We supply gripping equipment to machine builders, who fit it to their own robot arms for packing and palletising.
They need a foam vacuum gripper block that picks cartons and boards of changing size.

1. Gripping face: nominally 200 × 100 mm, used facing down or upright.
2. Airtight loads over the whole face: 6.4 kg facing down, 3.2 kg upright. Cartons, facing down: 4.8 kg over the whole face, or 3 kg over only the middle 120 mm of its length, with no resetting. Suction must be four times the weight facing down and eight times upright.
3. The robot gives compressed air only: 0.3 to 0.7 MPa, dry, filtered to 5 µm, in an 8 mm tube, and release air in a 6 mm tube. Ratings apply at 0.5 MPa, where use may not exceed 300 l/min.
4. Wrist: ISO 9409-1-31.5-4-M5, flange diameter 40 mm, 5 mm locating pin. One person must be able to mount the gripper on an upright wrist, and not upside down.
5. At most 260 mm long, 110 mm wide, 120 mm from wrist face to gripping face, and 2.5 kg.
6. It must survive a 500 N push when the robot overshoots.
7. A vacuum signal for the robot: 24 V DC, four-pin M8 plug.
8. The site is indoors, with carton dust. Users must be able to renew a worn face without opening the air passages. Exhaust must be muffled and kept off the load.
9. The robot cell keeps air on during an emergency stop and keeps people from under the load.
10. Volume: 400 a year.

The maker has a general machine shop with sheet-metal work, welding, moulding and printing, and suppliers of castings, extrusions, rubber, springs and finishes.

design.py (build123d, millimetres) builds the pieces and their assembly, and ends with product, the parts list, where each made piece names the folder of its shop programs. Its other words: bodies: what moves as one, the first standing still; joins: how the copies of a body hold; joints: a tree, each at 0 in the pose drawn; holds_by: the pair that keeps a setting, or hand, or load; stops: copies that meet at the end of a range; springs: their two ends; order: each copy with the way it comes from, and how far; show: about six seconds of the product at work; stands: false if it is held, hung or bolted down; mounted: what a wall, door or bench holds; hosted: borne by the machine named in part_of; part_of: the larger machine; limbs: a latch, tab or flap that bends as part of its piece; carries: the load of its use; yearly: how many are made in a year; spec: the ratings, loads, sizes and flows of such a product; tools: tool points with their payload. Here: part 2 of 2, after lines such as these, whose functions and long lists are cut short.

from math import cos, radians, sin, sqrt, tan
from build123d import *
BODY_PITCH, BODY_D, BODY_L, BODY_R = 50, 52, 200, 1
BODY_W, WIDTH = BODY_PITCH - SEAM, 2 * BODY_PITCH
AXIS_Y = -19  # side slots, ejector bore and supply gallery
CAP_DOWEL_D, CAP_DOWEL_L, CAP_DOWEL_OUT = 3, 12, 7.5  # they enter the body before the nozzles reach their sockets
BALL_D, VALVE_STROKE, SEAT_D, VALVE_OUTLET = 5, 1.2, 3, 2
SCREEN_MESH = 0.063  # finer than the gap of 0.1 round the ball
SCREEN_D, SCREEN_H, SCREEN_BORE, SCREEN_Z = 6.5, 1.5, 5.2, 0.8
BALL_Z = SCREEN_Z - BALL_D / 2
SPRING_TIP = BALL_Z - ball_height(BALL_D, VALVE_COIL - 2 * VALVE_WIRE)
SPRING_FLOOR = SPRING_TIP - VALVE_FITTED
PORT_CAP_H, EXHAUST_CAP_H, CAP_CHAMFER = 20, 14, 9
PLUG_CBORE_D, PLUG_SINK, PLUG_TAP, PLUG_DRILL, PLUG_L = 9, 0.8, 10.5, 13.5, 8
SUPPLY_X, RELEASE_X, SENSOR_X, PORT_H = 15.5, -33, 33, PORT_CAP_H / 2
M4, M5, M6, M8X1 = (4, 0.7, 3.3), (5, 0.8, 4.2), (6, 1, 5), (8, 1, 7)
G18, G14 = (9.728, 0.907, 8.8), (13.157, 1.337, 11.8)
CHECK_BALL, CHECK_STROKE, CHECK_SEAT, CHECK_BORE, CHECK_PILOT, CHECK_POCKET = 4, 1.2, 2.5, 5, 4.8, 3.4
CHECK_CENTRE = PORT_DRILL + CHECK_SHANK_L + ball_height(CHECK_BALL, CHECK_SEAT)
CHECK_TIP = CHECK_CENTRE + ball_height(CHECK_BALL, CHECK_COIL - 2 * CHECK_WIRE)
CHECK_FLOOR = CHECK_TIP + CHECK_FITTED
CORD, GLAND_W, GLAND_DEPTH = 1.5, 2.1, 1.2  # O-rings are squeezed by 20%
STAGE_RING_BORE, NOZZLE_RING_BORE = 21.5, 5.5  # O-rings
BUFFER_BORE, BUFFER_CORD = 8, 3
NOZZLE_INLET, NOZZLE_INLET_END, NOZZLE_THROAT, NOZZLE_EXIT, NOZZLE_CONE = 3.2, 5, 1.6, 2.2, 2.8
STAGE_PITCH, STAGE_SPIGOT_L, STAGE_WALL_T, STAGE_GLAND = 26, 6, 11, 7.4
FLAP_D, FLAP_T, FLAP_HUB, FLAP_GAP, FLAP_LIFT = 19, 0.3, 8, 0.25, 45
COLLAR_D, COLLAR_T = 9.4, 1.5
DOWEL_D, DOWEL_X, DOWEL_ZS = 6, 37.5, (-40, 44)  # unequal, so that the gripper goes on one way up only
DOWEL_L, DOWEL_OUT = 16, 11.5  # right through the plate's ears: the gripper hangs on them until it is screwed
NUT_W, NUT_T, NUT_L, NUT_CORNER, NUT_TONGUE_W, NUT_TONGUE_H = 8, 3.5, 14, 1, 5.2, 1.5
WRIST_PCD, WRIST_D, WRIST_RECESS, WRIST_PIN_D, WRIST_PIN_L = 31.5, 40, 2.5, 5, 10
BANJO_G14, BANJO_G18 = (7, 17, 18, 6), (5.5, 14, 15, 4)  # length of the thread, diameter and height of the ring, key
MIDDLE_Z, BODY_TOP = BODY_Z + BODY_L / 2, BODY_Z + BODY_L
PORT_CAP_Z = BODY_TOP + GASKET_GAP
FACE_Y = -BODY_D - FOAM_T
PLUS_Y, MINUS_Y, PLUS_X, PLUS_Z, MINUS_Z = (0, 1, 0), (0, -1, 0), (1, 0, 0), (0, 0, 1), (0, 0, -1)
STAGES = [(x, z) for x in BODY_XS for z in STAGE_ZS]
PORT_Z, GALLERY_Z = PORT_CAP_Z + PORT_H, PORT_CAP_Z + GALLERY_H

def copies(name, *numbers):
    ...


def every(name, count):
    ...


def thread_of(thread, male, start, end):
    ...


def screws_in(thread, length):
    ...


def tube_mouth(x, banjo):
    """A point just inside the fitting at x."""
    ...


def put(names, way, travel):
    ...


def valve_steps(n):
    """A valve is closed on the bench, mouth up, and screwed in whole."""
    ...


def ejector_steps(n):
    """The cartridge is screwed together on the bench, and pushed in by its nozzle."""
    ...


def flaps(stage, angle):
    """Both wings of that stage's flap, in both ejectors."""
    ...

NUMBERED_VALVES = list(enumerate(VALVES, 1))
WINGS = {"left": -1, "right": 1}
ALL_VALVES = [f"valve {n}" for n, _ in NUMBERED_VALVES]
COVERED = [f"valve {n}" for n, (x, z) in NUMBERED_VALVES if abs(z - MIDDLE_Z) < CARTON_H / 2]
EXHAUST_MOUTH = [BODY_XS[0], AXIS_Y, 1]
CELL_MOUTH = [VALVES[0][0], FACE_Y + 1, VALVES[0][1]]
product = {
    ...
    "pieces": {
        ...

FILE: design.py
        "Valve ball": {"bought": f"BALL {BALL_D}", "material": "stainless steel 304", "finish": "stainless steel"},
        "Valve screen": {"bought": f"press-in rimmed filter disc {SCREEN_D} x {SCREEN_H}, wire cloth of {SCREEN_MESH} mesh on a perforated backing",
                         "material": "stainless steel 304", "finish": "stainless steel", "grams": 0.15},
        "Check ball": {"bought": f"BALL {CHECK_BALL}", "material": "stainless steel 304", "finish": "stainless steel"},
        "Stage O-ring": {"bought": f"ORING {STAGE_RING_BORE}x{CORD}", "material": "rubber NBR"},
        "Nozzle O-ring": {"bought": f"ORING {NOZZLE_RING_BORE}x{CORD}", "material": "rubber NBR"},
        "Buffer ring": {"bought": f"ORING {BUFFER_BORE}x{BUFFER_CORD}", "material": "rubber NBR"},
        # tightened to 2 N m in the caps, 3 in the slot nuts, 8 at the ears and 5 at the wrist
        "Port cap screw": {"bought": "ISO4762 M4x25 with locking patch", "finish": "stainless steel"},
        "Exhaust cap screw": {"bought": "ISO4762 M4x20 with locking patch", "finish": "stainless steel"},
        "Rail screw": {"bought": "ISO4762 M5x12 with locking patch", "finish": "blackened steel"},
        "Ear screw": {"bought": "ISO4762 M6x16 with locking patch", "finish": "blackened steel"},
        "Wrist screw": {"bought": "ISO4762 M5x10 with locking patch", "finish": "blackened steel", "hosted": True},
        "Cap dowel": {"bought": f"ISO2338 {CAP_DOWEL_D}x{CAP_DOWEL_L}", "finish": "stainless steel"},
        "Rail dowel": {"bought": f"ISO2338 {DOWEL_D}x{DOWEL_L}", "finish": "stainless steel"},
        "Wrist pin": {"bought": f"ISO2338 {WRIST_PIN_D}x{WRIST_PIN_L}", "finish": "stainless steel"},
        "Slot nut": {"bought": "T-slot nut M5, 8 x 14", "material": "steel", "finish": "zinc steel", "grams": 3,
                     "threads": [thread_of(M5, False, [0, 0, NUT_TONGUE_H], [0, 0, -NUT_T])]},
        "Supply fitting": {"bought": "push-in banjo elbow G1/4 for 8 mm tube, 1 MPa, with sealing ring", "material": "brass", "finish": "nickel",
                           "grams": 26, "threads": screws_in(G14, BANJO_G14[0])},
        "Release fitting": {"bought": "push-in banjo elbow G1/8 for 6 mm tube, 1 MPa, with sealing ring", "material": "brass", "finish": "nickel",
                            "grams": 14, "threads": screws_in(G18, BANJO_G18[0])},
        # both plugs wedge in by their taper of 1 in 16 and are drawn parallel
        "Supply plug": {"bought": "slotted taper plug M8x1 with thread sealant", "material": "stainless steel 304", "finish": "stainless steel",
                        "grams": 3, "threads": screws_in(M8X1, PLUG_L)},
        "Vacuum plug": {"bought": "socket taper plug R1/8 with thread sealant", "material": "stainless steel 304", "finish": "stainless steel",
                        "grams": 4, "threads": screws_in(G18, PLUG_L)},
        # One rail: 24 V DC, 40 mA. The robot's four-core tool cable plugs straight on to the switch, feeds it from a fused output
        # and returns its switched and its 1 to 5 V signal. That cable, the air tubes and valves and the stop circuit are the robot's.
        "Vacuum switch": {"bought": "swivel vacuum switch G1/8 with sealing ring and 4-pin M8 plug, 0 to -101 kPa, 12 to 24 V DC 40 mA, PNP and 1 to 5 V outputs",
                          "material": "PBT-GF30", "finish": "dark grey plastic", "grams": 20, "threads": screws_in(G18, BANJO_G18[0])},
    },
    "bodies": {"gripper": ["Robot plate-1"], "check ball": ["Check ball-1"], **{f"ball {n}": [f"Valve ball-{n}"] for n, _ in NUMBERED_VALVES}},
    "joins": [
        *[[f"Foam strip-{n}", f"Body-{n}", "glue"] for n in (1, 2)],  # worn foam peels off the bare face, and leaves the valves as they are
        *[[f"Valve screen-{n}", f"Valve body-{n}", "press"] for n, _ in NUMBERED_VALVES],
        *[[dowel, "Exhaust cap-1", "press"] for dowel in copies("Cap dowel", 1, 2, 3, 4)],
        *[[dowel, "Port cap-1", "press"] for dowel in copies("Cap dowel", 5, 6, 7, 8)],
        *[[f"Drive nozzle-{n}", f"Nozzle cage-{n}", "press"] for n in (1, 2)],
        *[[f"First diffuser-{n}", f"Stage ring-{2 * n - 1}", "press"] for n in (1, 2)],
        *[[f"Nozzle cage-{n}", f"First diffuser-{n}", "press"] for n in (1, 2)],
        *[[f"Second diffuser-{n}", f"Stage ring-{2 * n}", "press"] for n in (1, 2)],
        *[[dowel, "Left rail-1", "press"] for dowel in copies("Rail dowel", 1, 2)],
        *[[dowel, "Right rail-1", "press"] for dowel in copies("Rail dowel", 3, 4)],
        ["Check seat-1", "Port cap-1", "press"],
        ["Wrist pin-1", "Robot plate-1", "press"],
    ],
    # No axis is driven: air moves every ball and flap.
    "joints": [
        *[{"name": f"valve {n}", "type": "slide", "on": "gripper", "moves": f"ball {n}", "at": [x, -BODY_D - BALL_Z, z], "axis": PLUS_Y,
           "range": [0, VALVE_STROKE], "holds_by": "load"} for n, (x, z) in NUMBERED_VALVES],
        {"name": "release", "type": "slide", "on": "gripper", "moves": "check ball", "at": [RELEASE_X, -CHECK_CENTRE, PORT_Z], "axis": MINUS_Y,
         "range": [0, CHECK_STROKE], "holds_by": "load"},
    ],
    "stops": [
        *[{"joint": f"valve {n}", "at": at, "between": [f"Valve ball-{n}", f"{stop}-{n}"]}
          for n, _ in NUMBERED_VALVES for at, stop in ((0, "Valve screen"), (VALVE_STROKE, "Valve body"))],
        {"joint": "release", "at": 0, "between": ["Check ball-1", "Check seat-1"]},
        {"joint": "release", "at": CHECK_STROKE, "between": ["Check ball-1", "Port cap-1"]},
    ],
    "springs": [
        *[{"copy": f"Valve spring-{n}", "from": ["gripper", [x, -BODY_D - SPRING_FLOOR, z]], "to": [f"ball {n}", [x, -BODY_D - SPRING_TIP, z]]}
          for n, (x, z) in NUMBERED_VALVES],
        {"copy": "Check spring-1", "from": ["gripper", [RELEASE_X, -CHECK_FLOOR, PORT_Z]], "to": ["check ball", [RELEASE_X, -CHECK_TIP, PORT_Z]]},
    ],
    # a flap curls away from its seat all round
    "limbs": [{"name": f"flap {n} {wing}", "of": f"Flap-{n}",
               "box": [[min(side * COLLAR_D / 2, side * FLAP_D), -FLAP_D, -1], [max(side * COLLAR_D / 2, side * FLAP_D), FLAP_D, 1]],
               "at": [x + side * COLLAR_D / 2, AXIS_Y, z - STAGE_WALL_T - FLAP_T / 2], "axis": [0, side, 0], "range": [0, FLAP_LIFT]}
              for n, (x, z) in enumerate(STAGES, 1) for wing, side in WINGS.items()],
    "tools": [{"on": "Foam strip-1", "at": [0, FACE_Y, MIDDLE_Z], "payload_kg": 6.4}],
    "order": [
        {"put": ["Exhaust cap-1"]}, put(copies("Cap dowel", 1, 2, 3, 4), PLUS_Z, 10), put("Cap gasket-1", PLUS_Z, 10),
        put("Body-1", PLUS_Z, 10), put("Body-2", PLUS_Z, 10), put(every("Exhaust cap screw", 8), MINUS_Z, 30),
        put(copies("Slot nut", 2, 4), PLUS_Z, 180), put(copies("Slot nut", 1, 3), PLUS_Z, 60),
        *[step for n, _ in NUMBERED_VALVES for step in valve_steps(n)],
        put(every("Silencer", 2), PLUS_Z, 210), *ejector_steps(1), *ejector_steps(2),
        {"group": "ports", "steps": [
            {"put": ["Port cap-1"]}, put("Check spring-1", PLUS_Y, 30), put("Check ball-1", PLUS_Y, 20), put("Check seat-1", PLUS_Y, 20),
            put(["Supply plug-1", "Vacuum plug-1"], PLUS_X, 15), put("Vacuum switch-1", PLUS_Y, 15),
            put(["Supply fitting-1", "Release fitting-1"], PLUS_Y, 15),
            put(copies("Cap dowel", 5, 6, 7, 8), MINUS_Z, 10), put("Cap gasket-2", MINUS_Z, 10)]},
        put("@ports", PLUS_Z, 25), put(every("Port cap screw", 8), PLUS_Z, 35),
        put(every("Foam strip", 2), MINUS_Y, 20),
        {"group": "left rail", "steps": [{"put": ["Left rail-1"]}, put(copies("Rail dowel", 1, 2), PLUS_Y, 10)]},
        {"group": "right rail", "steps": [{"put": ["Right rail-1"]}, put(copies("Rail dowel", 3, 4), PLUS_Y, 10)]},
        # The rail screws go in loose. The plate's dowel holes then line up the rails, and the screws are tightened
        put("@left rail", PLUS_Y, 20), put("@right rail", PLUS_Y, 20), put(every("Rail screw", 4), PLUS_Y, 35),
        {"group": "wrist plate", "steps": [
            {"put": ["Robot plate-1"]}, put("Wrist pin-1", PLUS_Y, 15), put(every("Wrist screw", 4), MINUS_Y, 20)]},
        put("@wrist plate", PLUS_Y, 20), put(every("Ear screw", 4), PLUS_Y, 25),
    ],
    "show": [
        {"move": {**flaps(2, FLAP_LIFT), **flaps(3, FLAP_LIFT)}, "seconds": 1},  # air on: all three stages draw
        {"move": dict.fromkeys(ALL_VALVES, VALVE_STROKE), "seconds": 1},  # the inrush shuts the open cells
        {"move": flaps(3, 0), "seconds": 0.7},  # the vacuum deepens past the third stage
        {"move": dict.fromkeys(COVERED, 0), "seconds": 1},  # on the load, covered cells bleed down and open again
        {"move": flaps(2, 0), "seconds": 0.7},  # the vacuum deepens past the second stage
        {"move": {"release": CHECK_STROKE, **dict.fromkeys(ALL_VALVES, 0)}, "seconds": 1},  # air off, and the puff that lets go
        {"move": {"release": 0}, "seconds": 0.6},
    ],
    "carries": [{"on": every("Foam strip", 2), "newtons": 63, "way": MINUS_Y}, {"on": every("Foam strip", 2), "newtons": 31}],  # level; upright
    "spec": {
        "grams": 2400,
        "size": [WIDTH, None, PORT_CAP_Z + PORT_CAP_H],
        "volts": 24, "watts": 1,
        "mates": [["Robot plate-1", f"PCD {WRIST_PCD}"], ["Port cap-1", "G1/4"], ["Port cap-1", "G1/8"]],
        "loads": [{"in": "Port cap-1", "bar": 7},  # the highest supply
                  *[{"on": body, "newtons": 126, "way": MINUS_Y} for body in every("Body", 2)],  # the load is pulled off
                  *[{"on": body, "newtons": 250, "way": PLUS_Y} for body in every("Body", 2)]],  # the robot overshoots, and crushes the foam
        "flows": [
            {"of": "air", "bar": 5, "in": tube_mouth(SUPPLY_X, BANJO_G14), "out": EXHAUST_MOUTH, "bore": NOZZLE_THROAT},
            {"of": "air", "bar": 0.8, "in": CELL_MOUTH, "out": EXHAUST_MOUTH, "open": {"valve 1": 0}},  # suction: 0.8 below ambient
            {"of": "air", "bar": 5, "in": tube_mouth(RELEASE_X, BANJO_G18), "out": CELL_MOUTH, "open": {"release": CHECK_STROKE}, "shut": {"release": 0}},
        ],
    },
}
